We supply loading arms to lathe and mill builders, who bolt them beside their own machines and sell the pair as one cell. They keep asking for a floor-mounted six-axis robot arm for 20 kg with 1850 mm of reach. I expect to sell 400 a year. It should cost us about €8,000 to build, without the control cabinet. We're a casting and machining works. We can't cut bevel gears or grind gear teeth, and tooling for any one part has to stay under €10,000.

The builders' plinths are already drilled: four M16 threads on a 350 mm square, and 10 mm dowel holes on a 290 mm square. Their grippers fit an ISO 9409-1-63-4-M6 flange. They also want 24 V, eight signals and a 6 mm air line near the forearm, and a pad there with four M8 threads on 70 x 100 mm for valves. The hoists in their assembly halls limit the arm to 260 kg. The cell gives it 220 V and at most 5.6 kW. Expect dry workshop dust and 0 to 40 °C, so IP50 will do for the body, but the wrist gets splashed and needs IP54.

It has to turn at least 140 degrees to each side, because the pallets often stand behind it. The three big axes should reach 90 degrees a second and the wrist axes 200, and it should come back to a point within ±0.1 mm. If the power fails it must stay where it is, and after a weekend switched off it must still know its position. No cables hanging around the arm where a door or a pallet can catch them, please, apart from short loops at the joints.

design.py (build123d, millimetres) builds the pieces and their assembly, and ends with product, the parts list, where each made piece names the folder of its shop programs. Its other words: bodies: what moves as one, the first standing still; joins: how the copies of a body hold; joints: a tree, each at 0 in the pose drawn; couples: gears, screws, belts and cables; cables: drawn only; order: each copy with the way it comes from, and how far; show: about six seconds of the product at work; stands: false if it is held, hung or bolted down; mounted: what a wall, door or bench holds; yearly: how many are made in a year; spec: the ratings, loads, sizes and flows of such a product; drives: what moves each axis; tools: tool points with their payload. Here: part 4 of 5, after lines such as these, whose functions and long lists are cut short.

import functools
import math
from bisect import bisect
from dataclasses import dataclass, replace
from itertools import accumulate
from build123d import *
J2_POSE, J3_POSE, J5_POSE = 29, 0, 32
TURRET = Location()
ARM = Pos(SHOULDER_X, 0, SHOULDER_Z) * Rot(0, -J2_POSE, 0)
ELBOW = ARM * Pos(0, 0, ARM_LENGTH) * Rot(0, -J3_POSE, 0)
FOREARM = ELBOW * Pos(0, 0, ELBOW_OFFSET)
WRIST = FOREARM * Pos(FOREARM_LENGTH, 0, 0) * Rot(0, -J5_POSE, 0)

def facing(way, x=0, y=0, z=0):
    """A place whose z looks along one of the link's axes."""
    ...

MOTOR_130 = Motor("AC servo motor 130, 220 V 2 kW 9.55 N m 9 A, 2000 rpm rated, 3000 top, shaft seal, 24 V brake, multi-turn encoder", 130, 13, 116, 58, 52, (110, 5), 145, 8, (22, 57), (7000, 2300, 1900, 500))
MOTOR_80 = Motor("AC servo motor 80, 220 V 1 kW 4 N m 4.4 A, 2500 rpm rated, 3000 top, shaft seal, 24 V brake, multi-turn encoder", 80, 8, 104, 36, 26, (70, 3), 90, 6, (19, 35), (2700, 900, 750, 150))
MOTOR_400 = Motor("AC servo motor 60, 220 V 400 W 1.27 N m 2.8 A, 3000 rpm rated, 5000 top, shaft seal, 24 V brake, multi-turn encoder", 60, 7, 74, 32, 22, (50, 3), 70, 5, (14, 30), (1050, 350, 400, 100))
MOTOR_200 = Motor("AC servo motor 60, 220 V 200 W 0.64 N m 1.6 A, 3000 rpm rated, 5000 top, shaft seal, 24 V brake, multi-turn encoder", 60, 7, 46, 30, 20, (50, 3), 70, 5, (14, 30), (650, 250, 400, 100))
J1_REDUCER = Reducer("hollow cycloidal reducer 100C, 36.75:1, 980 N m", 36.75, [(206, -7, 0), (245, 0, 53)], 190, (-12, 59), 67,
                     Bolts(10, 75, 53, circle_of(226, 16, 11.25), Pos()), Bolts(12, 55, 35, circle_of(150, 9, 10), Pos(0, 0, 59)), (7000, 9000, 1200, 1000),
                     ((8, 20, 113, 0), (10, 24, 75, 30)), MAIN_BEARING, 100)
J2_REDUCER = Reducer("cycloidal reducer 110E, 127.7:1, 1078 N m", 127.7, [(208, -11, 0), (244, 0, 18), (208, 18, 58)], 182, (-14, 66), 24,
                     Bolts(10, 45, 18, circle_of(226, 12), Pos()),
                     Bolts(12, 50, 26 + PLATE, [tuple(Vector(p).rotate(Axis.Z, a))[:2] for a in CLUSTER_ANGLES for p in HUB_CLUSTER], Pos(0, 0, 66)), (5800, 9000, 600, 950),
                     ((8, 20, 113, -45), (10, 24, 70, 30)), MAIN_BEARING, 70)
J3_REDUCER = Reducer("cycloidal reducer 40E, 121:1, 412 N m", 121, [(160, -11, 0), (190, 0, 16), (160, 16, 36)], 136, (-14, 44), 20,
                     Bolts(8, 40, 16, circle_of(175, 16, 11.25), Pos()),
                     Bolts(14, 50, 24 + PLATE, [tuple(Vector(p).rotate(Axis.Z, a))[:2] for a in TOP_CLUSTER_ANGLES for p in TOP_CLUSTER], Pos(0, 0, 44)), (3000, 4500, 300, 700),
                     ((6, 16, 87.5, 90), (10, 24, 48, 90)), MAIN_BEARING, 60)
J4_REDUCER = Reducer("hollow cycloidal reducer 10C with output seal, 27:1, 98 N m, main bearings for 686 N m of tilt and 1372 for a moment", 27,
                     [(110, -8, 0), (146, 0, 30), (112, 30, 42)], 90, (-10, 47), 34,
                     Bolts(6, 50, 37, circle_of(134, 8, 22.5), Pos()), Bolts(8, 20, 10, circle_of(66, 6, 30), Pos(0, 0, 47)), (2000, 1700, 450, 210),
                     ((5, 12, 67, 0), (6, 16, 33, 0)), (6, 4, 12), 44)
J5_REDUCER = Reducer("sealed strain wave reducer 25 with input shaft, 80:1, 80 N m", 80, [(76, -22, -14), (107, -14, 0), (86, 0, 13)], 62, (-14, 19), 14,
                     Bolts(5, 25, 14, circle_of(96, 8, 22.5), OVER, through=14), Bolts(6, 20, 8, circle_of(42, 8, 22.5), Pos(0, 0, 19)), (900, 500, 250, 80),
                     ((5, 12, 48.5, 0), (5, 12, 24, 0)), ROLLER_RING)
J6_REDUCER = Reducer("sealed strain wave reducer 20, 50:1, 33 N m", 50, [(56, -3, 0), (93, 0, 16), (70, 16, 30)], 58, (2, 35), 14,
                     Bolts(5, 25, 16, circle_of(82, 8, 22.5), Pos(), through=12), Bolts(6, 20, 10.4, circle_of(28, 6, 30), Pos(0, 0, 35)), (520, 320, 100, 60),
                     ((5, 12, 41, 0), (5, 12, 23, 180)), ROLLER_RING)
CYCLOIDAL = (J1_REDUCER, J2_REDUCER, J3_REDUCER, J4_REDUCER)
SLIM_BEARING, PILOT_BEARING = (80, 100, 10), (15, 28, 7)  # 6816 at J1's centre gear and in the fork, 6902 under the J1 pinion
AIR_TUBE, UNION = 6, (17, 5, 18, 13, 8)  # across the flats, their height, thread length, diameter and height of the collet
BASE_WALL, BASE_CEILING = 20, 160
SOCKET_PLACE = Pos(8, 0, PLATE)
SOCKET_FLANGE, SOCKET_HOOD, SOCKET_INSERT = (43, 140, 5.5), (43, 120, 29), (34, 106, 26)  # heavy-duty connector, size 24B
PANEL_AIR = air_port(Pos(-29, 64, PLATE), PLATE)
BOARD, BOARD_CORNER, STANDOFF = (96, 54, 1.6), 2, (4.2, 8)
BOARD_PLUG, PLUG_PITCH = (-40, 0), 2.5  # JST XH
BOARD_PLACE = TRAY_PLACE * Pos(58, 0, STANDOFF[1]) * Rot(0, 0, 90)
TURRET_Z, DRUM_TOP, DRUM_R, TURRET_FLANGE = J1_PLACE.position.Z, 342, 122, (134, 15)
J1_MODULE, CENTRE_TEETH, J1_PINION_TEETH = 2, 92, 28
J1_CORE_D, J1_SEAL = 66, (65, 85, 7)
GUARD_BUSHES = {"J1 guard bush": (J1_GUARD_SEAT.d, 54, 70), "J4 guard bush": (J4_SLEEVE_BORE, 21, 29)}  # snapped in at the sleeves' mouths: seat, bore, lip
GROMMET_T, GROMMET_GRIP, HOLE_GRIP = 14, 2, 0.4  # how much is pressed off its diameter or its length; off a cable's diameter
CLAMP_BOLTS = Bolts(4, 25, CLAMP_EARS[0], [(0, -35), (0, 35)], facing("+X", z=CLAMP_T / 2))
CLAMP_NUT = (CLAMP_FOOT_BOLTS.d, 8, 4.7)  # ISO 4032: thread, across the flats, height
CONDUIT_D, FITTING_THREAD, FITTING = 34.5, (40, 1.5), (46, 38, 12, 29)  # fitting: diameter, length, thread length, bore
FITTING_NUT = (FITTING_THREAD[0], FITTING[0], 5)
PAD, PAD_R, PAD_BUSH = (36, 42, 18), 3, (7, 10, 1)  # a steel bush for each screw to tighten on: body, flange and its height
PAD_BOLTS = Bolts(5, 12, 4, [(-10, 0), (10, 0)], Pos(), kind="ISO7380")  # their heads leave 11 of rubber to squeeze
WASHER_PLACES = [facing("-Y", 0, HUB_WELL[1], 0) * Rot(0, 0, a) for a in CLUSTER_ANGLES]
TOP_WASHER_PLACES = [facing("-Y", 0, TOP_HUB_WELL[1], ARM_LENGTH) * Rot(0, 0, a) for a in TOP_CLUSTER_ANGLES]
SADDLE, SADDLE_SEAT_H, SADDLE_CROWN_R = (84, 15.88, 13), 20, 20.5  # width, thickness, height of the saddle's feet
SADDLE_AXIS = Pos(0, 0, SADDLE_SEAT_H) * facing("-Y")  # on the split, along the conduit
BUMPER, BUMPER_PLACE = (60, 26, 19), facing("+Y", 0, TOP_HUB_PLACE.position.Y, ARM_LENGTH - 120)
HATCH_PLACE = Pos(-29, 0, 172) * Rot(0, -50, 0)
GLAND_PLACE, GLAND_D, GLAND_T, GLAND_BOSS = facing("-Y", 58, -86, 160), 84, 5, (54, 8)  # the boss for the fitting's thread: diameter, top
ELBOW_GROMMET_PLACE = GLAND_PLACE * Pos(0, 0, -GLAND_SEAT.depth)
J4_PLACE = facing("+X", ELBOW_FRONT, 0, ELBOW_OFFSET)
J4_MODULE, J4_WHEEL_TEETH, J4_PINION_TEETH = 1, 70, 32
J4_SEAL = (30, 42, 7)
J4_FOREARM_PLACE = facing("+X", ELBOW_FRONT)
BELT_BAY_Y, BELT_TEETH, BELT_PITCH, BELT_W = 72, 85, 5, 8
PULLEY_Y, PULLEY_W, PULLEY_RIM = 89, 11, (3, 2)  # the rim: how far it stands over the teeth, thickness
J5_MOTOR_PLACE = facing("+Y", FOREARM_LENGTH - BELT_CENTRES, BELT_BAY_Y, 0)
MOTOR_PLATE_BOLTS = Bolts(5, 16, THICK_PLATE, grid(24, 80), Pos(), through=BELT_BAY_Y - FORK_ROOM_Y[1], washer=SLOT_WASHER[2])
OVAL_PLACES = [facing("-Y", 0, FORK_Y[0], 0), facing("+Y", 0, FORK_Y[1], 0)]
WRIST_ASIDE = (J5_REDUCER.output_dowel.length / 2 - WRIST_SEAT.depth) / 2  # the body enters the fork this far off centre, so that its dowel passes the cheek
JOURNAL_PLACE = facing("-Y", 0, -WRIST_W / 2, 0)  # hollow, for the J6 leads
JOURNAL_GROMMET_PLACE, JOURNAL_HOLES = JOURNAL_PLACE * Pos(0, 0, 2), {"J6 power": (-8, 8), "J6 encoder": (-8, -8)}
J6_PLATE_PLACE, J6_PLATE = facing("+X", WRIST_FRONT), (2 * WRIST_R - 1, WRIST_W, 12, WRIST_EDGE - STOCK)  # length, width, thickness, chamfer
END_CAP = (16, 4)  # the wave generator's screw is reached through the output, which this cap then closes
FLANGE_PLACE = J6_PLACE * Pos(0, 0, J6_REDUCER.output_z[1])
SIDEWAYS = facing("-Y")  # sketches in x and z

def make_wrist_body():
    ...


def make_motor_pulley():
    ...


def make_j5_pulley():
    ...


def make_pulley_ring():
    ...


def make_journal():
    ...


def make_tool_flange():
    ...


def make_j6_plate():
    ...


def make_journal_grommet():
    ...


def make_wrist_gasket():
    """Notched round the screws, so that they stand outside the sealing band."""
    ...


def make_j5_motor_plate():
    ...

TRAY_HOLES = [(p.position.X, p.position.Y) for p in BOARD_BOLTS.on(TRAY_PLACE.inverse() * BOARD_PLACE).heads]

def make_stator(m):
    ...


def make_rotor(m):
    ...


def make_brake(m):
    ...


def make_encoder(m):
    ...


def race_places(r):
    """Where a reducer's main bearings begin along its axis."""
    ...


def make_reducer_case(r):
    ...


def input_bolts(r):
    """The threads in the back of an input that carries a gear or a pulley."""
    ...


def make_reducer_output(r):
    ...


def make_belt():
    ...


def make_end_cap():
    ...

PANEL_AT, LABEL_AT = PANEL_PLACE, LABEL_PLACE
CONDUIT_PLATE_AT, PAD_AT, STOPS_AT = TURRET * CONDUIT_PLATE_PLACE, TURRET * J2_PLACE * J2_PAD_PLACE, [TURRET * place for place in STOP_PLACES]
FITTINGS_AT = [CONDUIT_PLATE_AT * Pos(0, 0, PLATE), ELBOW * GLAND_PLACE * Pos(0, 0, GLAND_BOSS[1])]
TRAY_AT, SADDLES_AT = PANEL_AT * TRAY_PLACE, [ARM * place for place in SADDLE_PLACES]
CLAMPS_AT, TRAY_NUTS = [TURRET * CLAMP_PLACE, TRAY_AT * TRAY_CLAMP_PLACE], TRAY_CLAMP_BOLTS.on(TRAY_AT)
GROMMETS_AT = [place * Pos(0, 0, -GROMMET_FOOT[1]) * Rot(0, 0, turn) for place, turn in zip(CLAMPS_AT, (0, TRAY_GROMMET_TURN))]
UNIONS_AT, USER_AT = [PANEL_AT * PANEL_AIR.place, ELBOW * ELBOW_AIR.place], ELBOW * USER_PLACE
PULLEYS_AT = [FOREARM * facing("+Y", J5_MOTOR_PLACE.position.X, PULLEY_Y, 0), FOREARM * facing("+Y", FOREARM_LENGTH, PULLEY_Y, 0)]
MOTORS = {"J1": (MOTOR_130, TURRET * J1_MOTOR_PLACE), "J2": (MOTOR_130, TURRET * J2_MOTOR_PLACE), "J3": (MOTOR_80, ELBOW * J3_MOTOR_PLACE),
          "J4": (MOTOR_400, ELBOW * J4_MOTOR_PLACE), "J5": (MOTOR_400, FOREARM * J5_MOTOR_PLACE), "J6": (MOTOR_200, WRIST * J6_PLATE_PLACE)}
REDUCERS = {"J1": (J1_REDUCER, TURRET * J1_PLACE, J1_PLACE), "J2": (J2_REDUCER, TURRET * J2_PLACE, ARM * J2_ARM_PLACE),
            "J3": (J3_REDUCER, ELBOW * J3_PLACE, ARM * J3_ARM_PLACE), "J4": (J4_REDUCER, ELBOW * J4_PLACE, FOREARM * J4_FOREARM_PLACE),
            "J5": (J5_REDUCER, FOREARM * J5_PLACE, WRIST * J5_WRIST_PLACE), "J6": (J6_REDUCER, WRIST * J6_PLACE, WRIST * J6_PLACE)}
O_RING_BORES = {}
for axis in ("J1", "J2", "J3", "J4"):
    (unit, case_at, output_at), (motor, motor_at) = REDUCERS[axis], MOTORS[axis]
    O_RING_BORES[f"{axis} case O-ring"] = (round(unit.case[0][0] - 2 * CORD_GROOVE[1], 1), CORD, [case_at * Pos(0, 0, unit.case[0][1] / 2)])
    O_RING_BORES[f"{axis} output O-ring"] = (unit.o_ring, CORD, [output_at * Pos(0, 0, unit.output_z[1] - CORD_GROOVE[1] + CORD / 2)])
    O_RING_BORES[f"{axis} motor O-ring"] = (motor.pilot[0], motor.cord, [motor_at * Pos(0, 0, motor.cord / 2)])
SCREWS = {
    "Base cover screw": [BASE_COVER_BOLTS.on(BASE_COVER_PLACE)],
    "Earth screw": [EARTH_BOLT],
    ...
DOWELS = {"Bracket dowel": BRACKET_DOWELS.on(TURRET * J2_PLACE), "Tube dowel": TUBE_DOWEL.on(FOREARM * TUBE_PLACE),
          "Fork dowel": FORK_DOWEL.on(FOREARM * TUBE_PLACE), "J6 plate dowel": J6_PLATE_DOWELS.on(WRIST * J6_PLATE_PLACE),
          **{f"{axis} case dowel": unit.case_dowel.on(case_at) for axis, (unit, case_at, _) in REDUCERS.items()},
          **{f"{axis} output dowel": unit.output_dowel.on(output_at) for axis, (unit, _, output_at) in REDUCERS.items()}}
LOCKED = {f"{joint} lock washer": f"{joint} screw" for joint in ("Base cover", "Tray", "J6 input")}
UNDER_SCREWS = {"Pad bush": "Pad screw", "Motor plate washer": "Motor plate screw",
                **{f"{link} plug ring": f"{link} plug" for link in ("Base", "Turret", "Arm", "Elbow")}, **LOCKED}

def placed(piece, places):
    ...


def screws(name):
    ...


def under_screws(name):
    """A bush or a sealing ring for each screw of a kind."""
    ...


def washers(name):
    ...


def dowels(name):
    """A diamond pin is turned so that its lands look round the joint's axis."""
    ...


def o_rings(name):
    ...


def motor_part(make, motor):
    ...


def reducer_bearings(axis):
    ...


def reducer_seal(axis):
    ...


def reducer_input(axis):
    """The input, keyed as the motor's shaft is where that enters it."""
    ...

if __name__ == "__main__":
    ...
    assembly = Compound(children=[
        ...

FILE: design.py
        *placed(make_wrist_gasket(), [FOREARM * place for place in OVAL_PLACES]),  # Wrist gasket
        FOREARM * J5_MOTOR_PLACE * make_j5_motor_plate(),  # J5 motor plate-1
        PULLEYS_AT[0] * make_motor_pulley(),  # Motor pulley-1
        PULLEYS_AT[1] * make_j5_pulley(),  # J5 pulley-1
        PULLEYS_AT[0] * Pos(0, 0, PULLEY_W) * make_pulley_ring(),  # Pulley ring-1
        FOREARM * facing("+Y", 0, PULLEY_Y + (PULLEY_W - BELT_W) / 2, 0) * make_belt(),  # Belt-1
        WRIST * make_wrist_body(),  # Wrist body-1
        WRIST * JOURNAL_PLACE * make_journal(),  # Journal-1
        WRIST * JOURNAL_GROMMET_PLACE * make_journal_grommet(),  # Journal grommet-1
        WRIST * J6_PLATE_PLACE * make_j6_plate(),  # J6 plate-1
        WRIST * FLANGE_PLACE * make_tool_flange(),  # Tool flange-1
        WRIST * FLANGE_PLACE * make_end_cap(),  # End cap-1
        *motor_part(make_stator, MOTOR_130),  # Stator 2 kW
        *motor_part(make_rotor, MOTOR_130),  # Rotor 2 kW
        *motor_part(make_brake, MOTOR_130),  # Brake 2 kW
        *motor_part(make_encoder, MOTOR_130),  # Encoder 2 kW
        *motor_part(make_stator, MOTOR_80),  # Stator 1 kW
        *motor_part(make_rotor, MOTOR_80),  # Rotor 1 kW
        *motor_part(make_brake, MOTOR_80),  # Brake 1 kW
        *motor_part(make_encoder, MOTOR_80),  # Encoder 1 kW
        *motor_part(make_stator, MOTOR_400),  # Stator 400 W
        *motor_part(make_rotor, MOTOR_400),  # Rotor 400 W
        *motor_part(make_brake, MOTOR_400),  # Brake 400 W
        *motor_part(make_encoder, MOTOR_400),  # Encoder 400 W
        *motor_part(make_stator, MOTOR_200),  # Stator 200 W
        *motor_part(make_rotor, MOTOR_200),  # Rotor 200 W
        *motor_part(make_brake, MOTOR_200),  # Brake 200 W
        *motor_part(make_encoder, MOTOR_200),  # Encoder 200 W
        REDUCERS["J1"][1] * make_reducer_case(J1_REDUCER),  # J1 reducer case-1
        REDUCERS["J1"][2] * make_reducer_output(J1_REDUCER),  # J1 reducer output-1
        reducer_input("J1"),  # J1 reducer input-1
        *reducer_bearings("J1"),  # J1 main bearing
        reducer_seal("J1"),  # J1 main seal-1
        *o_rings("J1 case O-ring"),  # J1 case O-ring
        *o_rings("J1 output O-ring"),  # J1 output O-ring
        *o_rings("J1 motor O-ring"),  # J1 motor O-ring
        REDUCERS["J2"][1] * make_reducer_case(J2_REDUCER),  # J2 reducer case-1
        REDUCERS["J2"][2] * make_reducer_output(J2_REDUCER),  # J2 reducer output-1
        reducer_input("J2"),  # J2 reducer input-1
        *reducer_bearings("J2"),  # J2 main bearing
        reducer_seal("J2"),  # J2 main seal-1
        *o_rings("J2 case O-ring"),  # J2 case O-ring
        *o_rings("J2 output O-ring"),  # J2 output O-ring
        *o_rings("J2 motor O-ring"),  # J2 motor O-ring
        REDUCERS["J3"][1] * make_reducer_case(J3_REDUCER),  # J3 reducer case-1
        REDUCERS["J3"][2] * make_reducer_output(J3_REDUCER),  # J3 reducer output-1
        reducer_input("J3"),  # J3 reducer input-1
        *reducer_bearings("J3"),  # J3 main bearing
        reducer_seal("J3"),  # J3 main seal-1
        *o_rings("J3 case O-ring"),  # J3 case O-ring
        *o_rings("J3 output O-ring"),  # J3 output O-ring
        *o_rings("J3 motor O-ring"),  # J3 motor O-ring
        REDUCERS["J4"][1] * make_reducer_case(J4_REDUCER),  # J4 reducer case-1
        REDUCERS["J4"][2] * make_reducer_output(J4_REDUCER),  # J4 reducer output-1
        reducer_input("J4"),  # J4 reducer input-1
        *reducer_bearings("J4"),  # J4 main bearing
        reducer_seal("J4"),  # J4 main seal-1
        *o_rings("J4 case O-ring"),  # J4 case O-ring
        *o_rings("J4 output O-ring"),  # J4 output O-ring
        *o_rings("J4 motor O-ring"),  # J4 motor O-ring
        REDUCERS["J5"][1] * make_reducer_case(J5_REDUCER),  # J5 reducer case-1
        REDUCERS["J5"][2] * make_reducer_output(J5_REDUCER),  # J5 reducer output-1
        reducer_input("J5"),  # J5 reducer input-1
        *reducer_bearings("J5"),  # J5 main bearing
        REDUCERS["J6"][1] * make_reducer_case(J6_REDUCER),  # J6 reducer case-1
        REDUCERS["J6"][2] * make_reducer_output(J6_REDUCER),  # J6 reducer output-1
        reducer_input("J6"),  # J6 reducer input-1
        *reducer_bearings("J6"),  # J6 main bearing
        *screws("Base cover screw"),  # Base cover screw
        *screws("Earth screw"),  # Earth screw
        *screws("Base plug"),  # Base plug
        *screws("Panel screw"),  # Panel screw
        *screws("Socket screw"),  # Socket screw
        *screws("Tray screw"),  # Tray screw
        *screws("Board screw"),  # Board screw
        *screws("Rating plate screw"),  # Rating plate screw
        *screws("J1 carrier screw"),  # J1 carrier screw
        *screws("J1 case screw"),  # J1 case screw
        *screws("Centre gear screw"),  # Centre gear screw
        *screws("J1 motor screw"),  # J1 motor screw
        *screws("J1 pinion screw"),  # J1 pinion screw
        *screws("J2 motor screw"),  # J2 motor screw
        *screws("J2 case screw"),  # J2 case screw
        *screws("J2 input screw"),  # J2 input screw
        *screws("Stop block screw"),  # Stop block screw
        *screws("Stop bracket screw"),  # Stop bracket screw
        *screws("Pad screw"),  # Pad screw
        *screws("Conduit plate screw"),  # Conduit plate screw
        *screws("Clamp screw"),  # Clamp screw
        *screws("Clamp foot screw"),  # Clamp foot screw
        *screws("Turret plug"),  # Turret plug
        *screws("J2 hub screw"),  # J2 hub screw
        *screws("J3 hub screw"),  # J3 hub screw
        *screws("Arm plug"),  # Arm plug
        *screws("Strap screw"),  # Strap screw
        *screws("Saddle screw"),  # Saddle screw
        *screws("Bumper screw"),  # Bumper screw
        *screws("J3 case screw"),  # J3 case screw
        *screws("J3 motor screw"),  # J3 motor screw
        *screws("J3 input screw"),  # J3 input screw
        *screws("J4 case screw"),  # J4 case screw
        *screws("J4 motor screw"),  # J4 motor screw
        *screws("J4 pinion screw"),  # J4 pinion screw
        *screws("J4 wheel screw"),  # J4 wheel screw
        *screws("Gland screw"),  # Gland screw
        *screws("Signal socket screw"),  # Signal socket screw
        *screws("Side cover screw"),  # Side cover screw
        *screws("Rear cover screw"),  # Rear cover screw
        *screws("Elbow plug"),  # Elbow plug
        *screws("J4 output screw"),  # J4 output screw
        *screws("Tube screw"),  # Tube screw
        *screws("Fork screw"),  # Fork screw
        *screws("J5 case screw"),  # J5 case screw
        *screws("J5 motor screw"),  # J5 motor screw
        *screws("Motor plate screw"),  # Motor plate screw
        *screws("Pulley screw"),  # Pulley screw
        *screws("Wrist cover screw"),  # Wrist cover screw
        *screws("J5 output screw"),  # J5 output screw
        *screws("Journal screw"),  # Journal screw
        *screws("J6 plate screw"),  # J6 plate screw
        *screws("J6 motor screw"),  # J6 motor screw
        *screws("J6 case screw"),  # J6 case screw
        *screws("J6 input screw"),  # J6 input screw
        *screws("Flange screw"),  # Flange screw
        *under_screws("Pad bush"),  # Pad bush
        *under_screws("Base plug ring"),  # Base plug ring
        *under_screws("Turret plug ring"),  # Turret plug ring
        *under_screws("Arm plug ring"),  # Arm plug ring
        *under_screws("Elbow plug ring"),  # Elbow plug ring
        *washers("Base cover lock washer"),  # Base cover lock washer
        *washers("Tray lock washer"),  # Tray lock washer
        *washers("J6 input lock washer"),  # J6 input lock washer
        *washers("Motor plate washer"),  # Motor plate washer
        *dowels("Bracket dowel"),  # Bracket dowel
        *dowels("Tube dowel"),  # Tube dowel
        *dowels("Fork dowel"),  # Fork dowel
        *dowels("J6 plate dowel"),  # J6 plate dowel
        *dowels("J1 case dowel"),  # J1 case dowel
        *dowels("J1 output dowel"),  # J1 output dowel
        *dowels("J2 case dowel"),  # J2 case dowel
        *dowels("J2 output dowel"),  # J2 output dowel
        *dowels("J3 case dowel"),  # J3 case dowel
        *dowels("J3 output dowel"),  # J3 output dowel
        *dowels("J4 case dowel"),  # J4 case dowel
        *dowels("J4 output dowel"),  # J4 output dowel
        *dowels("J5 case dowel"),  # J5 case dowel
        *dowels("J5 output dowel"),  # J5 output dowel
        *dowels("J6 case dowel"),  # J6 case dowel
        *dowels("J6 output dowel"),  # J6 output dowel
    ])


# ================================================================ the product
def xyz(place, *offset):
    return [round(v, 4) for v in (place * Pos(*offset)).position]


def way(place, sign=1):
    return [round(sign * v, 6) for v in Plane(place).z_dir]


def every(*names):
    """All copies of these screws, pins and rings."""
    count = {**{n: sum(len(b.points) for b in sets) for n, sets in SCREWS.items()}, **{n: len(p.points) for n, p in DOWELS.items()},
             "Standoff": len(TRAY_HOLES), "Hub washer": len(WASHER_PLACES), "Upper hub washer": len(TOP_WASHER_PLACES), "Stop sleeve": len(STOPS_AT),
             "Arm strap": 2, "Conduit saddle": 2, "Saddle seat": 2, "Clamp nut": 2, "Wrist cover": 2, "Wrist gasket": 2}
    return [f"{name}-{k + 1}" for name in names for k in range(count.get(UNDER_SCREWS.get(name, name), 1))]

MOTOR_NAMES = {MOTOR_130: "2 kW", MOTOR_80: "1 kW", MOTOR_400: "400 W", MOTOR_200: "200 W"}


def motor_copies(axis, *parts):
    motor = MOTORS[axis][0]
    number = [a for a, (m, _) in MOTORS.items() if m is motor].index(axis) + 1
    return [f"{part} {MOTOR_NAMES[motor]}-{number}" for part in parts or ("Stator", "Brake", "Encoder")]


def rotor(axis):
    return motor_copies(axis, "Rotor")


def case_copies(axis):
    unit = REDUCERS[axis][0]
    return [f"{axis} reducer case-1", *(f"{axis} main bearing-{k + 1}" for k in range(len(race_places(unit)))), *[f"{axis} main seal-1"] * (unit in CYCLOIDAL)]


def threads(bolts):
    return [{"male": False, "d": bolts.d, "pitch": bolts.pitch, "from": xyz(bolts.place, x, y, 0), "to": xyz(bolts.place, x, y, -bolts.thread)} for x, y in bolts.points]


def made(name, material, finish, **more):
    return {name: {"folder": name.lower().replace(" ", "_"), "material": material, "finish": finish, **more}}


def bought_motor(m):
    ends = {"threads": threads(m.end_screw(0))}
    parts = [("Stator", "black paint", {}), ("Rotor", "steel", ends), ("Brake", "black paint", {}), ("Encoder", "black paint", {})]
    return {f"{part} {MOTOR_NAMES[m]}": {"bought": m.name, "material": "steel", "finish": finish, "grams": grams, **more} for (part, finish, more), grams in zip(parts, m.grams)}


def bought_reducer(axis):
    r = REDUCERS[axis][0]
    parts = [("reducer case", {}), ("reducer output", {"threads": threads(r.output_bolts)}),
             ("reducer input", {"threads": threads(input_bolts(r))} if axis in ("J1", "J4", "J5") else {}), ("main bearing", {})]
    seal = {f"{axis} main seal": {"bought": r.name, "material": "rubber NBR", "finish": "black rubber", "grams": 30}} if r in CYCLOIDAL else {}
    return {**{f"{axis} {part}": {"bought": r.name, "material": "steel", "finish": "steel", "grams": grams, **more} for (part, more), grams in zip(parts, r.grams)}, **seal}


RED, BLACK, AMBER = "#e8201c paint", "#1c1c1e paint", "#b8681e rubber"
CAST, BAR, MILD = "aluminium A356", "aluminium 6061-T6", "mild steel S235"
FITTING_THREADS = {"d": FITTING_THREAD[0], "pitch": FITTING_THREAD[1], "from": [0, 0, 0]}
PIECES = {
    **made("Base", "cast iron", "#232325 paint"), **made("Base cover", "steel DC01", "zinc steel"), **made("Wrist gasket", "rubber NBR", "black rubber"),
    **made("Connector panel", MILD, BLACK), **made("Battery tray", "steel DC01", "zinc steel"),
    **made("Battery board", "FR4", "green"), **made("Rating plate", "aluminium 5052-H32", "#4a1416 paint"), **made("J1 sleeve", "steel C45", "steel"),
    **made("Harness grommet", "rubber NBR", "black rubber"), **made("Neck grommet", "rubber NBR", "black rubber"), **made("Journal grommet", "rubber NBR", "black rubber"),
    **made("Elbow grommet", "rubber NBR", "black rubber"), **made("Harness clamp", MILD, "zinc steel"), **made("Clamp cap", MILD, "zinc steel"),
    **made("Turret", CAST, RED), **made("Centre gear", "alloy steel 42CrMo4", "steel"), **made("J1 pinion", "alloy steel 42CrMo4", "steel"),
    **made("J1 stop block", "alloy steel 42CrMo4", "blackened steel"), **made("J2 stop block", "alloy steel 42CrMo4", "blackened steel", folder="j1_stop_block"),
    **made("Stop sleeve", "rubber NBR", AMBER), **made("J2 stop bracket", "steel C45", "blackened steel"), **made("Stop pad", "rubber NBR", AMBER),
    **made("Upper hub washer", "steel C45", "blackened steel"), **made("Bumper core", "steel C45", "blackened steel"),
    **made("Conduit plate", MILD, BLACK), **made("Lower arm", CAST, RED), **made("Hub washer", "steel C45", "zinc steel"), **made("Arm strap", MILD, "zinc steel"),
    **made("Conduit saddle", "aluminium 5052-H32", "aluminium"), **made("Saddle seat", "aluminium 5052-H32", "aluminium"), **made("J3 bumper", "rubber NBR", AMBER),
    **made("Elbow", CAST, RED), **made("Side cover", CAST, BLACK), **made("Rear cover", CAST, BLACK), **made("Gland plate", BAR, "black anodised"),
    **made("J4 wheel", "alloy steel 42CrMo4", "steel"), **made("J4 pinion", "alloy steel 42CrMo4", "steel"), **made("J4 collar", BAR, "black anodised"),
    **made("Output plate", "steel C45", "blackened steel"), **made("J4 sleeve", "steel C45", "steel"), **made("Forearm tube", CAST, RED), **made("Fork", CAST, RED),
    **made("Wrist cover", CAST, "#38383a paint"), **made("J5 motor plate", MILD, "zinc steel"), **made("Motor pulley", BAR, "aluminium"), **made("J5 pulley", BAR, "aluminium"),
    **made("Pulley ring", BAR, "aluminium"), **made("Wrist body", CAST, RED), **made("Journal", "steel C45", "steel"), **made("J6 plate", BAR, "black anodised"),
    **made("Tool flange", "steel C45", "blackened steel"),
    **{name: piece for m in MOTOR_NAMES for name, piece in bought_motor(m).items()},
    **{name: piece for axis in REDUCERS for name, piece in bought_reducer(axis).items()},
    **{name: {"bought": f"{b.kind} M{b.d}x{b.length}", "finish": "blackened steel" if name == "Strap screw" else "zinc steel"} for name, (b, *_) in SCREWS.items()},
    "Clamp nut": {"bought": f"ISO4032 M{CLAMP_NUT[0]}", "finish": "zinc steel"},
    "Motor plate washer": {"bought": f"ISO7089 M{MOTOR_PLATE_BOLTS.d}", "finish": "zinc steel"},
    **{name: {"bought": f"ISO2338 {p.d}x{p.length}"} for name, p in DOWELS.items() if not p.diamond},
    **{name: {"bought": f"diamond locating pin {p.d} x {p.length}, hardened and ground", "material": "steel", "finish": "steel", "grams": round(0.005 * p.d**2 * p.length)}
       for name, p in DOWELS.items() if p.diamond},
    **{name: {"bought": f"ORING {bore:g}x{cord}"} for name, (bore, cord, _) in O_RING_BORES.items()},
    **{f"{axis} sleeve seal": {"bought": "radial shaft seal {} x {} x {} NBR".format(*size), "material": "rubber NBR", "finish": "black rubber", "grams": grams}
       for axis, size, grams in (("J1", J1_SEAL, 25), ("J4", J4_SEAL, 8))},
    **{f"{name} {side} ring": {"bought": "sealed ball bearing {}-2RS, {} x {} x {}".format(number, *size), "material": "steel", "finish": "steel", "grams": grams}
       for name, number, size, grams in (("Bearing", 6816, SLIM_BEARING, 75), ("Pilot", 6902, PILOT_BEARING, 8)) for side in ("outer", "inner")},
    "Pad bush": {"bought": f"flanged steel collar M{PAD_BOLTS.d} x {PAD_BOLTS.grip}, {PAD_BUSH[0]} across", "material": "steel", "finish": "zinc steel", "grams": 1},
    **{name: {"bought": f"snap-in cable guard bush for a {GUARD_BUSHES[name][0]} bore", "material": "PA6", "finish": "black plastic", "grams": grams}
       for name, grams in (("J1 guard bush", 20), ("J4 guard bush", 3))},
    "End cap": {"bought": "sealing end cap {} x {} NBR".format(*END_CAP), "material": "rubber NBR", "finish": "black rubber", "grams": 1},
    "Air union": {"bought": f"push-in bulkhead union for {AIR_TUBE} mm tube, M14 x 1, 10 bar", "material": "brass", "finish": "zinc steel", "grams": 25,
                  "threads": [{"male": True, "d": PANEL_AIR.d, "pitch": PANEL_AIR.pitch, "from": [0, 0, 0], "to": [0, 0, -UNION[2]]}]},
    "Signal socket": {"bought": "flanged circular connector MIL-DTL-26482 shell 12, 10 contacts, 24 V 2 A", "material": "aluminium", "finish": "#2f6b3a paint", "grams": 15},
    **{name: {"bought": "sealing ring DIN 7603 A 8 x 14 x 1", "material": "copper", "finish": "copper", "grams": 1} for name in UNDER_SCREWS if "ring" in name},
    **{name: {"bought": f"wedge-locking washer DIN 25201 for M{SCREWS[screw][0].d}", "material": "steel", "finish": "zinc steel", "grams": 0.5} for name, screw in LOCKED.items()},
    "Earth terminal": {"bought": "serrated ring terminal M6, 2.5 mm2", "material": "copper", "finish": "zinc steel", "grams": 2},
    "Standoff": {"bought": f"STANDOFF M3x{STANDOFF[1]}"},
    "Belt": {"bought": "toothed belt HTD 425-5M-8", "material": "rubber CR", "finish": "black rubber", "grams": 14},
    "Socket": {"bought": "heavy-duty connector 24B, 500 V, bulkhead housing with six crimp modules: 2 x (3 x 40 A + 4 x 10 A), 2 x 8 x 16 A, 2 x 25 x 4 A",
               "material": "aluminium", "finish": BLACK, "grams": 400},
    "Conduit fitting": {"bought": f"conduit fitting M{FITTING_THREAD[0]} x {FITTING_THREAD[1]} for {CONDUIT_D} conduit", "material": "PA6", "finish": "black plastic", "grams": 35,
                        "threads": [{"male": True, **FITTING_THREADS, "to": [0, 0, -FITTING[2]]}]},
    "Fitting nut": {"bought": "lock nut M{} x {}".format(*FITTING_THREAD), "material": "brass", "finish": "zinc steel", "grams": 24,
                    "threads": [{"male": False, **FITTING_THREADS, "to": [0, 0, FITTING_NUT[2]]}]},
}

BODIES = {
    "base": ["Base-1"],
    "turret": every("Turret", "J1 sleeve seal", "Harness grommet", "Harness clamp", "Clamp cap", "J1 stop block", "J2 stop block", "Stop sleeve", "J2 stop bracket", "Stop pad", "Conduit plate", "Bracket dowel",
                    "J1 case O-ring", "J2 case O-ring", "J1 case screw", "J1 motor screw", "J2 motor screw", "J2 case screw", "Stop block screw", "Stop bracket screw", "Pad screw",
                    "Conduit plate screw", "Turret plug", "Turret plug ring", "Pad bush", "J1 motor O-ring", "J2 motor O-ring", "J1 case dowel", "J2 case dowel", "Pilot outer ring")
    + case_copies("J1") + case_copies("J2") + motor_copies("J1") + motor_copies("J2")
    + ["Bearing outer ring-1", "Conduit fitting-1", "Fitting nut-1"] + every("Clamp screw")[:2] + every("Clamp foot screw")[:2],
    "lower arm": every("Lower arm", "J2 reducer output", "J3 reducer output", "J2 output O-ring", "J3 output O-ring", "J2 output dowel", "J3 output dowel", "Hub washer",
                       "Upper hub washer", "Arm strap", "Conduit saddle", "Saddle seat", "J3 bumper", "Bumper core", "J2 hub screw", "J3 hub screw", "Arm plug", "Arm plug ring", "Strap screw",
                       "Saddle screw", "Bumper screw"),
    "elbow": every("Elbow", "Side cover", "Rear cover", "Gland plate", "Elbow grommet", "J4 sleeve seal", "J4 collar", "J3 case O-ring", "J3 case screw", "J3 motor screw", "J4 case screw",
                   "J4 motor screw", "Gland screw", "Side cover screw", "Rear cover screw", "Elbow plug", "Elbow plug ring",
                   "J3 motor O-ring", "J4 motor O-ring", "J4 case O-ring", "J3 case dowel", "J4 case dowel", "Signal socket", "Signal socket screw")
    + case_copies("J3") + case_copies("J4") + motor_copies("J3") + motor_copies("J4") + ["Conduit fitting-2", "Air union-2"],
    "forearm": every("Forearm tube", "J4 reducer output", "Output plate", "J4 sleeve", "J4 guard bush", "Fork", "Wrist cover", "J5 motor plate", "Belt", "Tube dowel", "Fork dowel",
                     "J4 output screw", "Tube screw", "Fork screw", "J5 case screw", "J5 motor screw", "Motor plate screw", "Motor plate washer", "Wrist cover screw",
                     "Wrist gasket", "Neck grommet", "J4 output O-ring", "J4 output dowel", "J5 case dowel")
    + case_copies("J5") + motor_copies("J5") + ["Bearing outer ring-2"],
    "wrist": every("Wrist body", "J5 reducer output", "Journal", "Journal grommet", "J6 plate", "J6 plate dowel", "J5 output dowel", "J6 case dowel", "J5 output screw",
                   "Journal screw", "J6 plate screw", "J6 motor screw", "J6 case screw")
    + case_copies("J6") + motor_copies("J6") + ["Bearing inner ring-2"],
    "flange": every("Tool flange", "J6 reducer output", "J6 output dowel", "End cap", "Flange screw"),
    "J1 input": every("J1 reducer input", "Centre gear", "Centre gear screw") + ["Bearing inner ring-1"],
    "J1 rotor": rotor("J1") + every("J1 pinion", "J1 pinion screw", "Pilot inner ring"),
    "J2 rotor": rotor("J2") + every("J2 reducer input", "J2 input screw"),
    "J3 rotor": rotor("J3") + every("J3 reducer input", "J3 input screw"),
    "J4 input": every("J4 reducer input", "J4 wheel", "J4 wheel screw"),
    "J4 rotor": rotor("J4") + every("J4 pinion", "J4 pinion screw"),
    "J5 input": ["J5 reducer input-1", "J5 pulley-1", "Pulley screw-2"],
    "J5 rotor": rotor("J5") + ["Motor pulley-1", "Pulley ring-1", "Pulley screw-1"],
    "J6 rotor": rotor("J6") + every("J6 reducer input", "J6 input screw", "J6 input lock washer"),
}


def hinge(name, on, moves, place, limits=None, pose=0):
    return {"name": name, "type": "hinge", "on": on, "moves": moves, "at": xyz(place), "axis": way(place), **({"range": [v - pose for v in limits]} if limits else {})}


AXES = {"J1": Pos(0, 0, TURRET_Z), "J2": ARM * SIDEWAYS, "J3": ELBOW * SIDEWAYS, "J4": FOREARM * J4_FOREARM_PLACE, "J5": WRIST * SIDEWAYS, "J6": WRIST * FLANGE_PLACE}
CARRIERS = {"J1": "turret", "J2": "turret", "J3": "elbow", "J4": "elbow", "J5": "forearm", "J6": "wrist"}
JOINTS = [
    hinge("J1", "base", "turret", AXES["J1"], (-155, 155)),
    hinge("J2", "turret", "lower arm", AXES["J2"], (-140, 65), J2_POSE),
    hinge("J3", "lower arm", "elbow", AXES["J3"], (-75, 110), J3_POSE),
    hinge("J4", "elbow", "forearm", AXES["J4"], (-180, 180)),
    hinge("J5", "forearm", "wrist", AXES["J5"], (-115, 115), J5_POSE),
    hinge("J6", "wrist", "flange", AXES["J6"], (-360, 360)),
    *[hinge(f"{axis} input", CARRIERS[axis], f"{axis} input", REDUCERS[axis][1]) for axis in ("J1", "J4", "J5")],
    *[hinge(f"{axis} rotor", CARRIERS[axis], f"{axis} rotor", place) for axis, (_, place) in MOTORS.items()],
]


def through_reducer(axis, follower, sign):
    return {"follows": follower, "drive": axis, "ratio": sign * REDUCERS[axis][0].ratio, "between": [f"{axis} reducer input-1", f"{axis} reducer output-1"], "unit": True}


COUPLES = [
    through_reducer("J1", "J1 input", 1), through_reducer("J2", "J2 rotor", 1), through_reducer("J3", "J3 rotor", -1),
    through_reducer("J4", "J4 input", 1), through_reducer("J5", "J5 input", -1), through_reducer("J6", "J6 rotor", -1),
    {"follows": "J1 rotor", "drive": "J1 input", "ratio": -CENTRE_TEETH / J1_PINION_TEETH, "between": ["J1 pinion-1", "Centre gear-1"]},
    {"follows": "J4 rotor", "drive": "J4 input", "ratio": -J4_WHEEL_TEETH / J4_PINION_TEETH, "between": ["J4 pinion-1", "J4 wheel-1"]},
    {"follows": "J5 rotor", "drive": "J5 input", "between": ["Motor pulley-1", "J5 pulley-1"], "belt": "Belt-1"},
]

# Rated: the motor's torque x the ratio x 0.85 (0.75 through a strain wave), or the reducer's rating if that is less.
# The rated torque lasts up to the motor's rated speed (J1 99, J2 94, J3 124 degrees a second); above that the controller uses short-time
# torque, and slows the arm at full reach and load. J5's lasts up to 197; at 240 its 52 N m takes 290 of its motor's 400 W.
# The controller holds J5's peak to 127 N m, as its output screws bear 227 by friction.
# J4's main bearings carry 270 N m at rest, with 20 kg 100 off the flange. The controller's path planner adds what J1, J2 and J3 put on them
# together, and keeps that sum under their 686 N m: stretched out and loaded, that allows 4.5, 5 and 5.5 rad/s2 at once.
# With all three drives at their peak, as in an emergency stop, it is about 970, against the 1372 that they bear for a moment.
RATINGS = {"J1": (980, 2450, 110.2), "J2": (1030, 2690, 140.5), "J3": (410, 1030, 133.9), "J4": (62, 186, 272.7), "J5": (80, 127, 240), "J6": (24, 72, 375)}
DRIVES = [{"joint": axis, "by": motor_copies(axis, "Stator", "Rotor"), "rated": rated, "peak": peak, "speed": speed, "brake": True} for axis, (rated, peak, speed) in RATINGS.items()]

JOINS = [[a, b, "press"] for a, b in [
    ("J1 sleeve-1", "Base-1"), ("Harness grommet-1", "Turret-1"), ("J1 sleeve seal-1", "Turret-1"), ("Bearing inner ring-1", "Centre gear-1"),
    ("Pilot inner ring-1", "J1 pinion-1"), ("Stop sleeve-1", "J1 stop block-1"), ("Stop sleeve-2", "J2 stop block-1"), ("J3 bumper-1", "Bumper core-1"),
    ("J4 sleeve seal-1", "Elbow-1"), ("J4 sleeve-1", "Output plate-1"), ("Tube dowel-1", "Output plate-1"),
    ("Fork dowel-1", "Forearm tube-1"), ("Bearing inner ring-2", "Journal-1"), ("Pulley ring-1", "Motor pulley-1"), ("Neck grommet-1", "Fork-1"),
    ("Journal grommet-1", "Journal-1"), ("Elbow grommet-1", "Elbow-1"), ("End cap-1", "J6 reducer output-1"),
    *((f"{axis} case dowel-1", f"{axis} reducer case-1") for axis in REDUCERS),
    *((f"{axis} output dowel-1", f"{axis} reducer output-1") for axis, (unit, *_) in REDUCERS.items() if not unit.closed),
    ("J5 output dowel-1", "Wrist body-1"), ("J6 output dowel-1", "Tool flange-1"), *((pin, "Turret-1") for pin in every("Bracket dowel")),
    *((pin, "Wrist body-1") for pin in every("J6 plate dowel")), *((post, "Battery tray-1") for post in every("Standoff"))]]
JOINS += [[f"Harness grommet-{k}", f"Harness clamp-{k}", "clamp"] for k in (1, 2)]
JOINS += [["J1 guard bush-1", "Base-1", "snap"], ["J4 guard bush-1", "J4 sleeve-1", "snap"]]


# ---------------------------------------------------------------- order of assembly
def put(copies, place=None, travel=0, sign=1):
    """One step: the copies come along the z of place."""
    return {"put": [copies] if isinstance(copies, str) else copies, **({"from": way(place, sign), "travel": travel} if place else {})}


def drive_in(name, *which):
    """A step for each set of these screws, after one for the bushes, rings or washers under them."""
    steps, done, kinds = [], 0, [under for under, screw in UNDER_SCREWS.items() if screw == name] + [name]
    for k, bolts in enumerate(SCREWS[name]):
        if k in which or not which:
            steps += [put([f"{kind}-{done + n + 1}" for n in range(len(bolts.points))], bolts.place, bolts.length + 2) for kind in kinds]
        done += len(bolts.points)
    return steps


def drop_in(name):
    """Screws that are laid into their pockets from the side, and then driven."""
    bolts = SCREWS[name][0]
    outward = [(head.position - bolts.place.position - Vector(way(head, bolts.grip))).normalized() for head in bolts.heads]
    return [{"put": [copy], "path": [way(bolts.place, bolts.length + 1), list(out * 20)]} for copy, out in zip(every(name), outward)]


def pin_in(name, sign=1):
    return put(every(name), DOWELS[name].place, DOWELS[name].length, sign)


def group(name, *steps):
    return {"group": name, "steps": list(steps)}


def whole_motor(axis):
    return motor_copies(axis) + rotor(axis)


def whole_reducer(axis):
    return case_copies(axis) + [f"{axis} reducer output-1", f"{axis} reducer input-1"]


def pinned_reducer(axis):
    return [put(whole_reducer(axis)), pin_in(f"{axis} case dowel"), *[pin_in(f"{axis} output dowel")] * (not REDUCERS[axis][0].closed)]


def sealed_reducer(axis):
    case_at = REDUCERS[axis][1]
    return [*pinned_reducer(axis), put(f"{axis} case O-ring-1", case_at, 12, -1), put(f"{axis} output O-ring-1", case_at, 5)]


def sealed_motor(axis):
    return [put(whole_motor(axis)), put(f"{axis} motor O-ring-1", MOTORS[axis][1], 8)]


def stop_in(k):
    name = f"J{k + 1} stop block"
    return [group(name, put(f"{name}-1"), put(f"Stop sleeve-{k + 1}", STOPS_AT[k], 45)), put(f"@{name}", STOPS_AT[k], 12), *drive_in("Stop block screw", k)]


def closed_clamp(k):
    """The clamp is closed on its grommet before it is screwed down."""
    across = CLAMPS_AT[k] * CLAMP_BOLTS.place
    return group(f"clamp {k + 1}", put(f"Harness clamp-{k + 1}"), put(f"Harness grommet-{k + 1}", across, 40), put(f"Clamp cap-{k + 1}", across, 40), *drive_in("Clamp screw", k))


def saddle_in(k, along, lift):
    """Saddle and seat are laid round the conduit in the hub, and slid along it to their screws."""
    halves = group(f"saddle {k + 1}", put(f"Saddle seat-{k + 1}"), put(f"Conduit saddle-{k + 1}", SADDLES_AT[k], 20))
    return [halves, {"put": [f"@saddle {k + 1}"], "path": [way(SADDLES_AT[k], lift), way(ARM, along), way(ARM * SIDEWAYS, 90)]}, *drive_in("Saddle screw", k)]


UPWARD, J1_AT, J2_AT, J3_AT, J4_AT, J5_AT, J6_AT = Location(), *(case_at for _, case_at, _ in REDUCERS.values())
ORDER = [
    group("centre gear", put("Centre gear-1"), put(["Bearing outer ring-1", "Bearing inner ring-1"], UPWARD, 12)),
    group("J1 drive", *sealed_reducer("J1"), put("@centre gear", UPWARD, 10), *drive_in("Centre gear screw")),
    group("turret", put("Turret-1"), put("J1 sleeve seal-1", J1_AT, 90), put("@J1 drive", J1_AT, 80), *drive_in("J1 case screw"), *stop_in(0)),
    group("pedestal", put("Base-1"), put("J1 sleeve-1", UPWARD, 30), put("J1 guard bush-1", UPWARD, 180, -1), *drive_in("Base plug"),
          put("@turret", UPWARD, 155), *drive_in("J1 carrier screw"), put("Base cover-1", UPWARD, 20, -1), *drive_in("Base cover screw")),
    put("@pedestal"), closed_clamp(0), {"put": ["@clamp 1"], "path": [[0, 0, 80], [-150, 0, 0]]}, *drive_in("Clamp foot screw", 0),
    group("J1 pinion", put("J1 pinion-1"), put(["Pilot outer ring-1", "Pilot inner ring-1"], UPWARD, 10, -1)),
    group("J1 motor", *sealed_motor("J1"), put("@J1 pinion", MOTORS["J1"][1], 40), *drive_in("J1 pinion screw")),
    put("@J1 motor", UPWARD, 110), *drive_in("J1 motor screw"),
    group("J2 drive", *sealed_reducer("J2")), put("@J2 drive", J2_AT, 60), *drive_in("J2 case screw"),
    group("J2 motor", *sealed_motor("J2")), put("@J2 motor", J2_AT, 62, -1),
    *drive_in("J2 motor screw"), *drive_in("J2 input screw"), *drive_in("Turret plug"), *stop_in(1),
    pin_in("Bracket dowel"), put("J2 stop bracket-1", J2_AT, 60), *drive_in("Stop bracket screw"), put("Stop pad-1", PAD_AT, 10), *drive_in("Pad screw"),
    group("conduit plate", put("Conduit plate-1"), put("Conduit fitting-1", CONDUIT_PLATE_AT, 20), put("Fitting nut-1", CONDUIT_PLATE_AT, 12, -1)),
    put("@conduit plate", CONDUIT_PLATE_AT, 20), *drive_in("Conduit plate screw"),
    group("lower arm", put("Lower arm-1"), put("Bumper core-1", ARM * BUMPER_PLACE, 10), *drive_in("Bumper screw"), put("J3 bumper-1", ARM * BUMPER_PLACE, 22),
          put(every("Arm strap"), J2_AT, 10), *drive_in("Strap screw")),
    put("@lower arm", J2_AT, 60), put(every("Hub washer"), J2_AT, 100), *drive_in("J2 hub screw"),
    group("J3 drive", *sealed_reducer("J3")), group("J3 motor", *sealed_motor("J3")),
    group("J4 drive", *sealed_reducer("J4"), put("J4 wheel-1", J4_AT, 10, -1), *drive_in("J4 wheel screw")),
    group("J4 motor", *sealed_motor("J4"), put("J4 pinion-1", J4_AT, 30), *drive_in("J4 pinion screw")),
    group("J4 output", put("Output plate-1"), put("J4 sleeve-1", J4_AT, 25, -1), pin_in("Tube dowel")),
    group("gland", put("Gland plate-1"), put("Conduit fitting-2", FITTINGS_AT[1], 20)),
    group("elbow", put("Elbow-1"), put("@J3 drive", J3_AT, 90), *drive_in("J3 case screw"), put("@J3 motor", J3_AT, 175, -1), *drive_in("J3 motor screw"),
          *drive_in("J3 input screw"), put("J4 sleeve seal-1", J4_AT, 70), put("@J4 drive", J4_AT, 50), put("J4 collar-1", J4_AT, 50), *drive_in("J4 case screw"),
          put("@J4 output", J4_AT, 145), *drive_in("J4 output screw"), {"put": ["J4 guard bush-1"], "path": [way(J4_AT, -25), way(ELBOW * Rot(0, -61, 0), 230)]},
          put("@J4 motor", J4_AT, 270, -1), *drive_in("J4 motor screw"),
          put("Elbow grommet-1", FITTINGS_AT[1], 25), put("@gland", FITTINGS_AT[1], 20), *drive_in("Gland screw"), *drive_in("Elbow plug"),
          put("Air union-2", UNIONS_AT[1], 25), put("Signal socket-1", USER_AT, 15), *drive_in("Signal socket screw")),
    put("@elbow", J3_AT, 30, -1), put(every("Upper hub washer"), J3_AT, 100), *drive_in("J3 hub screw"), *drive_in("Arm plug"), *saddle_in(0, -55, 6), *saddle_in(1, 38, 1),
    group("forearm tube", put("Forearm tube-1"), pin_in("Fork dowel")), put("@forearm tube", J4_AT, 15), *drive_in("Tube screw"),
    group("J6 reducer", *pinned_reducer("J6")), group("tool flange", put("Tool flange-1"), pin_in("J6 output dowel")),
    group("J6 drive", put("J6 plate-1"), put(whole_motor("J6"), J6_AT, 35, -1), *drive_in("J6 motor screw"), put("@J6 reducer", J6_AT, 30), *drive_in("J6 case screw"),
          *drive_in("J6 input screw"), put("End cap-1", J6_AT, 10), put("@tool flange", J6_AT, 10), *drive_in("Flange screw")),
    group("J5 reducer", *pinned_reducer("J5")), group("J5 motor", put("J5 motor plate-1"), put(whole_motor("J5"), J5_AT, 35), *drive_in("J5 motor screw")),
    group("motor pulley", put("Motor pulley-1"), put("Pulley ring-1", PULLEYS_AT[0], 12)),
    group("journal", put("Journal-1"), put(["Bearing outer ring-2", "Bearing inner ring-2"], J5_AT, 25, -1)),
    group("wrist body", put("Wrist body-1"), pin_in("J5 output dowel")),
    group("wrist", put("Fork-1"), put("Neck grommet-1", J4_AT, 25, -1),
          {"put": ["@wrist body"], "path": [way(J5_AT, WRIST_ASIDE), way(J4_AT, 150)]}, put("@J5 reducer", J5_AT, 66, -1),
          *drive_in("J5 case screw"), *drive_in("J5 output screw"), put("@journal", J5_AT, 50), *drive_in("Journal screw"),
          pin_in("J6 plate dowel"), put("@J6 drive", J6_AT, 110), *drive_in("J6 plate screw"), put("Journal grommet-1", J5_AT, 45),
          put("@J5 motor", J5_AT, 165, -1), *drive_in("Motor plate screw"), put("@motor pulley", J5_AT, 25, -1),
          put("J5 pulley-1", J5_AT, 25, -1), *drive_in("Pulley screw"),
          {"put": ["Belt-1"], "in_place": "wound"}),  # endless: with the motor slid forward, it is laid into that pulley and slipped onto the other from its open side
    put("@wrist", J4_AT, 15), *drop_in("Fork screw"),
    *(put(f"{name}-{k + 1}", FOREARM * place, 15) for k, place in enumerate(OVAL_PLACES) for name in ("Wrist gasket", "Wrist cover")), *drive_in("Wrist cover screw"),
    put("Side cover-1", J3_AT, 40, -1), *drive_in("Side cover screw"), put("Rear cover-1", ELBOW * HATCH_PLACE, 30), *drive_in("Rear cover screw"),
    closed_clamp(1),
    group("batteries", put("Battery tray-1"), put(every("Standoff"), UPWARD, 10, -1), put("@clamp 2", CLAMPS_AT[1], 15), *drive_in("Clamp foot screw", 1),
          put(every("Clamp nut"), CLAMPS_AT[1], 8, -1), put("Battery board-1", UPWARD, 10), *drive_in("Board screw")),
    group("panel", put("Connector panel-1"), put("Socket-1", PANEL_AT, 30), *drive_in("Socket screw"), put("Air union-1", PANEL_AT, 20),
          put("@batteries", PANEL_AT, 30, -1), *drive_in("Tray screw")),
    put("Earth terminal-1", PANEL_AT, 30), *drive_in("Earth screw"), put("@panel", PANEL_AT, 120), *drive_in("Panel screw"), put("Rating plate-1", LABEL_AT, 5), *drive_in("Rating plate screw"),
]

# ---------------------------------------------------------------- cables
# The cabinet, which is not drawn, takes 220 V 50 Hz (6.2 kVA). It holds the breaker, the six drives with their overload trips, the brake
# outputs and the two-channel stop chain, which opens the drives' contactor and drops the brakes. Its cable ends at the socket on the base:
#   U V W PE   one set for each drive, 220 V AC; 27 A peak for J1 and J2, 13 A for J3, 8.4 A for J4 and J5, 4.8 A for J6
#   earth      2.5 mm2 from the socket's PE to a screw of its own in the base; the panel is earthed by the socket's housing,
#              and turret, elbow, fork and wrist each by the PE core of the motor that it carries
#   brake      24 V DC from each drive's brake output; 0.9 A for J1 and J2, 0.5 A for J3, 0.3 A for J4 to J6
#   encoder    5 V DC, 0.15 A, and one RS-485 pair from each drive's encoder input
#   backup     3.6 V from the two lithium cells on the battery board, 0.4 mA in all, joined to the encoder pins behind the socket
#   tool       24 V DC, 2 A, and eight signals from the cabinet's I/O to the signal socket on the elbow; air runs from union to union
# That takes 64 of the socket's 80 contacts (18 phases, 12 for brakes, 24 for encoders, 10 for the tool); PE and screens go to its frame.
# Each motor has two torsion-rated cables from the socket: power with brake (4 x 1.5 + 2 x 0.5 for J1 and J2, 4 x 0.75 + 2 x 0.3 for J3,
# 4 x 0.5 + 2 x 0.2 for the others), and encoder with backup (three screened pairs). There is no other sensor and no fan:
# the closed motors lose their heat through their flanges into the castings. The cores of a cable are not drawn
# Each cable comes with its plug on and its contacts crimped. It is drawn in from its motor, contacts first, as the links go together, and is laid
# into the grommets' slits; the contacts are latched into the socket last. The cables are gripped on both sides of each joint that twists them:
#   J1   by the clamps on the battery tray and on the turret, with 0.7 m of loop between, which also lets the panel come out to change the cells
#   J2   and J3 only bend them, in the conduit, which its two fittings and the two saddles in the arm hold
#   J4   by the elbow's gland and the neck grommet, 0.55 m apart
#   J5   by the neck grommet and the journal's grommet, with a loose coil under the cover
def course(*legs):
    """Points along a way, from legs (body, frame, points): each with its body and its heading.

    A point that is given as one number lies on its frame's z, and the way runs along that there."""
    spots = [(body, (frame * Pos(*p)).position, None) if isinstance(p, tuple) else (body, (frame * Pos(0, 0, p)).position, Plane(frame).z_dir)
             for body, frame, points in legs for p in points]
    out = []
    for k, (body, p, axis) in enumerate(spots):
        before, after = p - spots[max(k - 1, 0)][1], spots[min(k + 1, len(spots) - 1)][1] - p
        heading = before * after.length**2 + after * before.length**2 if before.length and after.length else before + after
        out.append((body, p, (heading if axis is None else axis * axis.dot(heading)).normalized()))
    return out


def cable(d, finish, spots):
    return {"d": d, "finish": finish, "through": [[body, [round(v, 2) for v in p], [round(v, 4) for v in heading]] for body, p, heading in spots]}


def beside(way, x, y):
    """The legs of a way that keeps so far across from another, without twist. That one sets out along the z of its first frame."""
    spots = course(*way)
    legs, across = [], Plane(way[0][1]).x_dir
    for (_, _, before), (body, p, heading) in zip(spots[:1] + spots, spots):
        across -= (before + heading) * across.dot(heading) / (1 + before.dot(heading))
        legs.append((body, Plane(p, across, heading).location * Pos(x, y), [0]))
    return legs


SOCKET_BACK = (PANEL_AT * SOCKET_PLACE * Pos(0, 0, -SOCKET_INSERT[2])).position

def backup_lead(side, finish):
    """From one pin of the battery board's plug to the back of the socket."""
    x, y = BOARD_PLUG[0], BOARD_PLUG[1] + side * PLUG_PITCH / 2
    pin = SOCKET_BACK + (0, -42, -8 - 2 * side)
    return cable(1.6, finish, course(("base", PANEL_AT * BOARD_PLACE, [(x, y, BOARD[2]), (x, y, 22)]), ("base", Pos(pin), [(16, 0, 0), (0, 0, 0)])))


THROUGH_GROMMET, THROUGH_SADDLE = [0, GROMMET_T], [SADDLE[1] / 2, -SADDLE[1] / 2]
BASE_LOOP = [("base", GROMMETS_AT[1], THROUGH_GROMMET),
             ("base", Location(), [(-60, 31, 98), (-6, 78, 79), (63, 79, 51), (104, 9, 43), (74, -43, 51), (27, -52, 76), (0, -35, 103), BASE_CEILING]),
             ("turret", GROMMETS_AT[0], THROUGH_GROMMET)]
# From the elbow back to the turret
CONDUIT_WAY = [("elbow", ELBOW * GLAND_PLACE, [20, 48]), ("elbow", ELBOW, [(42, -203, 125)]),
               ("lower arm", ARM, [(18, -214, 780), (5, -178, 705)]), ("lower arm", SADDLES_AT[1] * SADDLE_AXIS, THROUGH_SADDLE),
               ("lower arm", ARM, [(0, -177, 580), (0, -186, 490), (0, -186, 370), (0, -178, 230)]), ("lower arm", SADDLES_AT[0] * SADDLE_AXIS, THROUGH_SADDLE),
               ("lower arm", ARM, [(-12, -184, 58), (-54, -232, 18)]), ("turret", TURRET, [(58, -252, 440), (12, -190, 386)]), ("turret", FITTINGS_AT[0], [40, 12])]
FROM_GLAND = [("elbow", ELBOW * ELBOW_GROMMET_PLACE, THROUGH_GROMMET), *CONDUIT_WAY, ("turret", FITTINGS_AT[0], [-FITTING[2]])]
TO_FORK = [("elbow", ELBOW * J4_PLACE, [-76]), ("forearm", FOREARM, [(270, 0, 0), (430, 0, 0)])]
TO_FITTING = {"J3 power": [(-16, 3, 373), (-10, -7, 382)], "J4 encoder": [(-17, -11, 379)], "air": [(-11, -38, 383)], "signal": [(-7, -28, 372)],
              "J6 power": [(2, -25, 367), (-1, -34, 372)], "J6 encoder": [(9, -25, 370), (7, -33, 373)], "J5 encoder": [(16, -17, 370), (12, -32, 378)]}
TO_SLEEVE = {"J5 power": [(55, -49, 143), (63, -28, 122), (104, -4, 112)], "J5 encoder": [(67, -42, 137), (77, -26, 122), (102, -9, 101)],
             "J6 encoder": [(82, -34, 128), (108, -10, 94)], "J6 power": [(76, -46, 152), (94, -28, 122), (108, -3, 104)]}  # under the J4 motor
# The J6 leads turn from their coil into the journal, and cross in the wrist body, which gives each a wide loop to its plug
TO_JOURNAL = {"J6 power": [(28, -84, -18), (30, -86, 0), (17, -87, 13), (3, -83, 14), (-6, -73, 10)],
              "J6 encoder": [(27, -91, -14), (33, -91, 8), (22, -90, 25), (3, -90, 26), (-9, -88, 13), (-10, -78, -3)]}
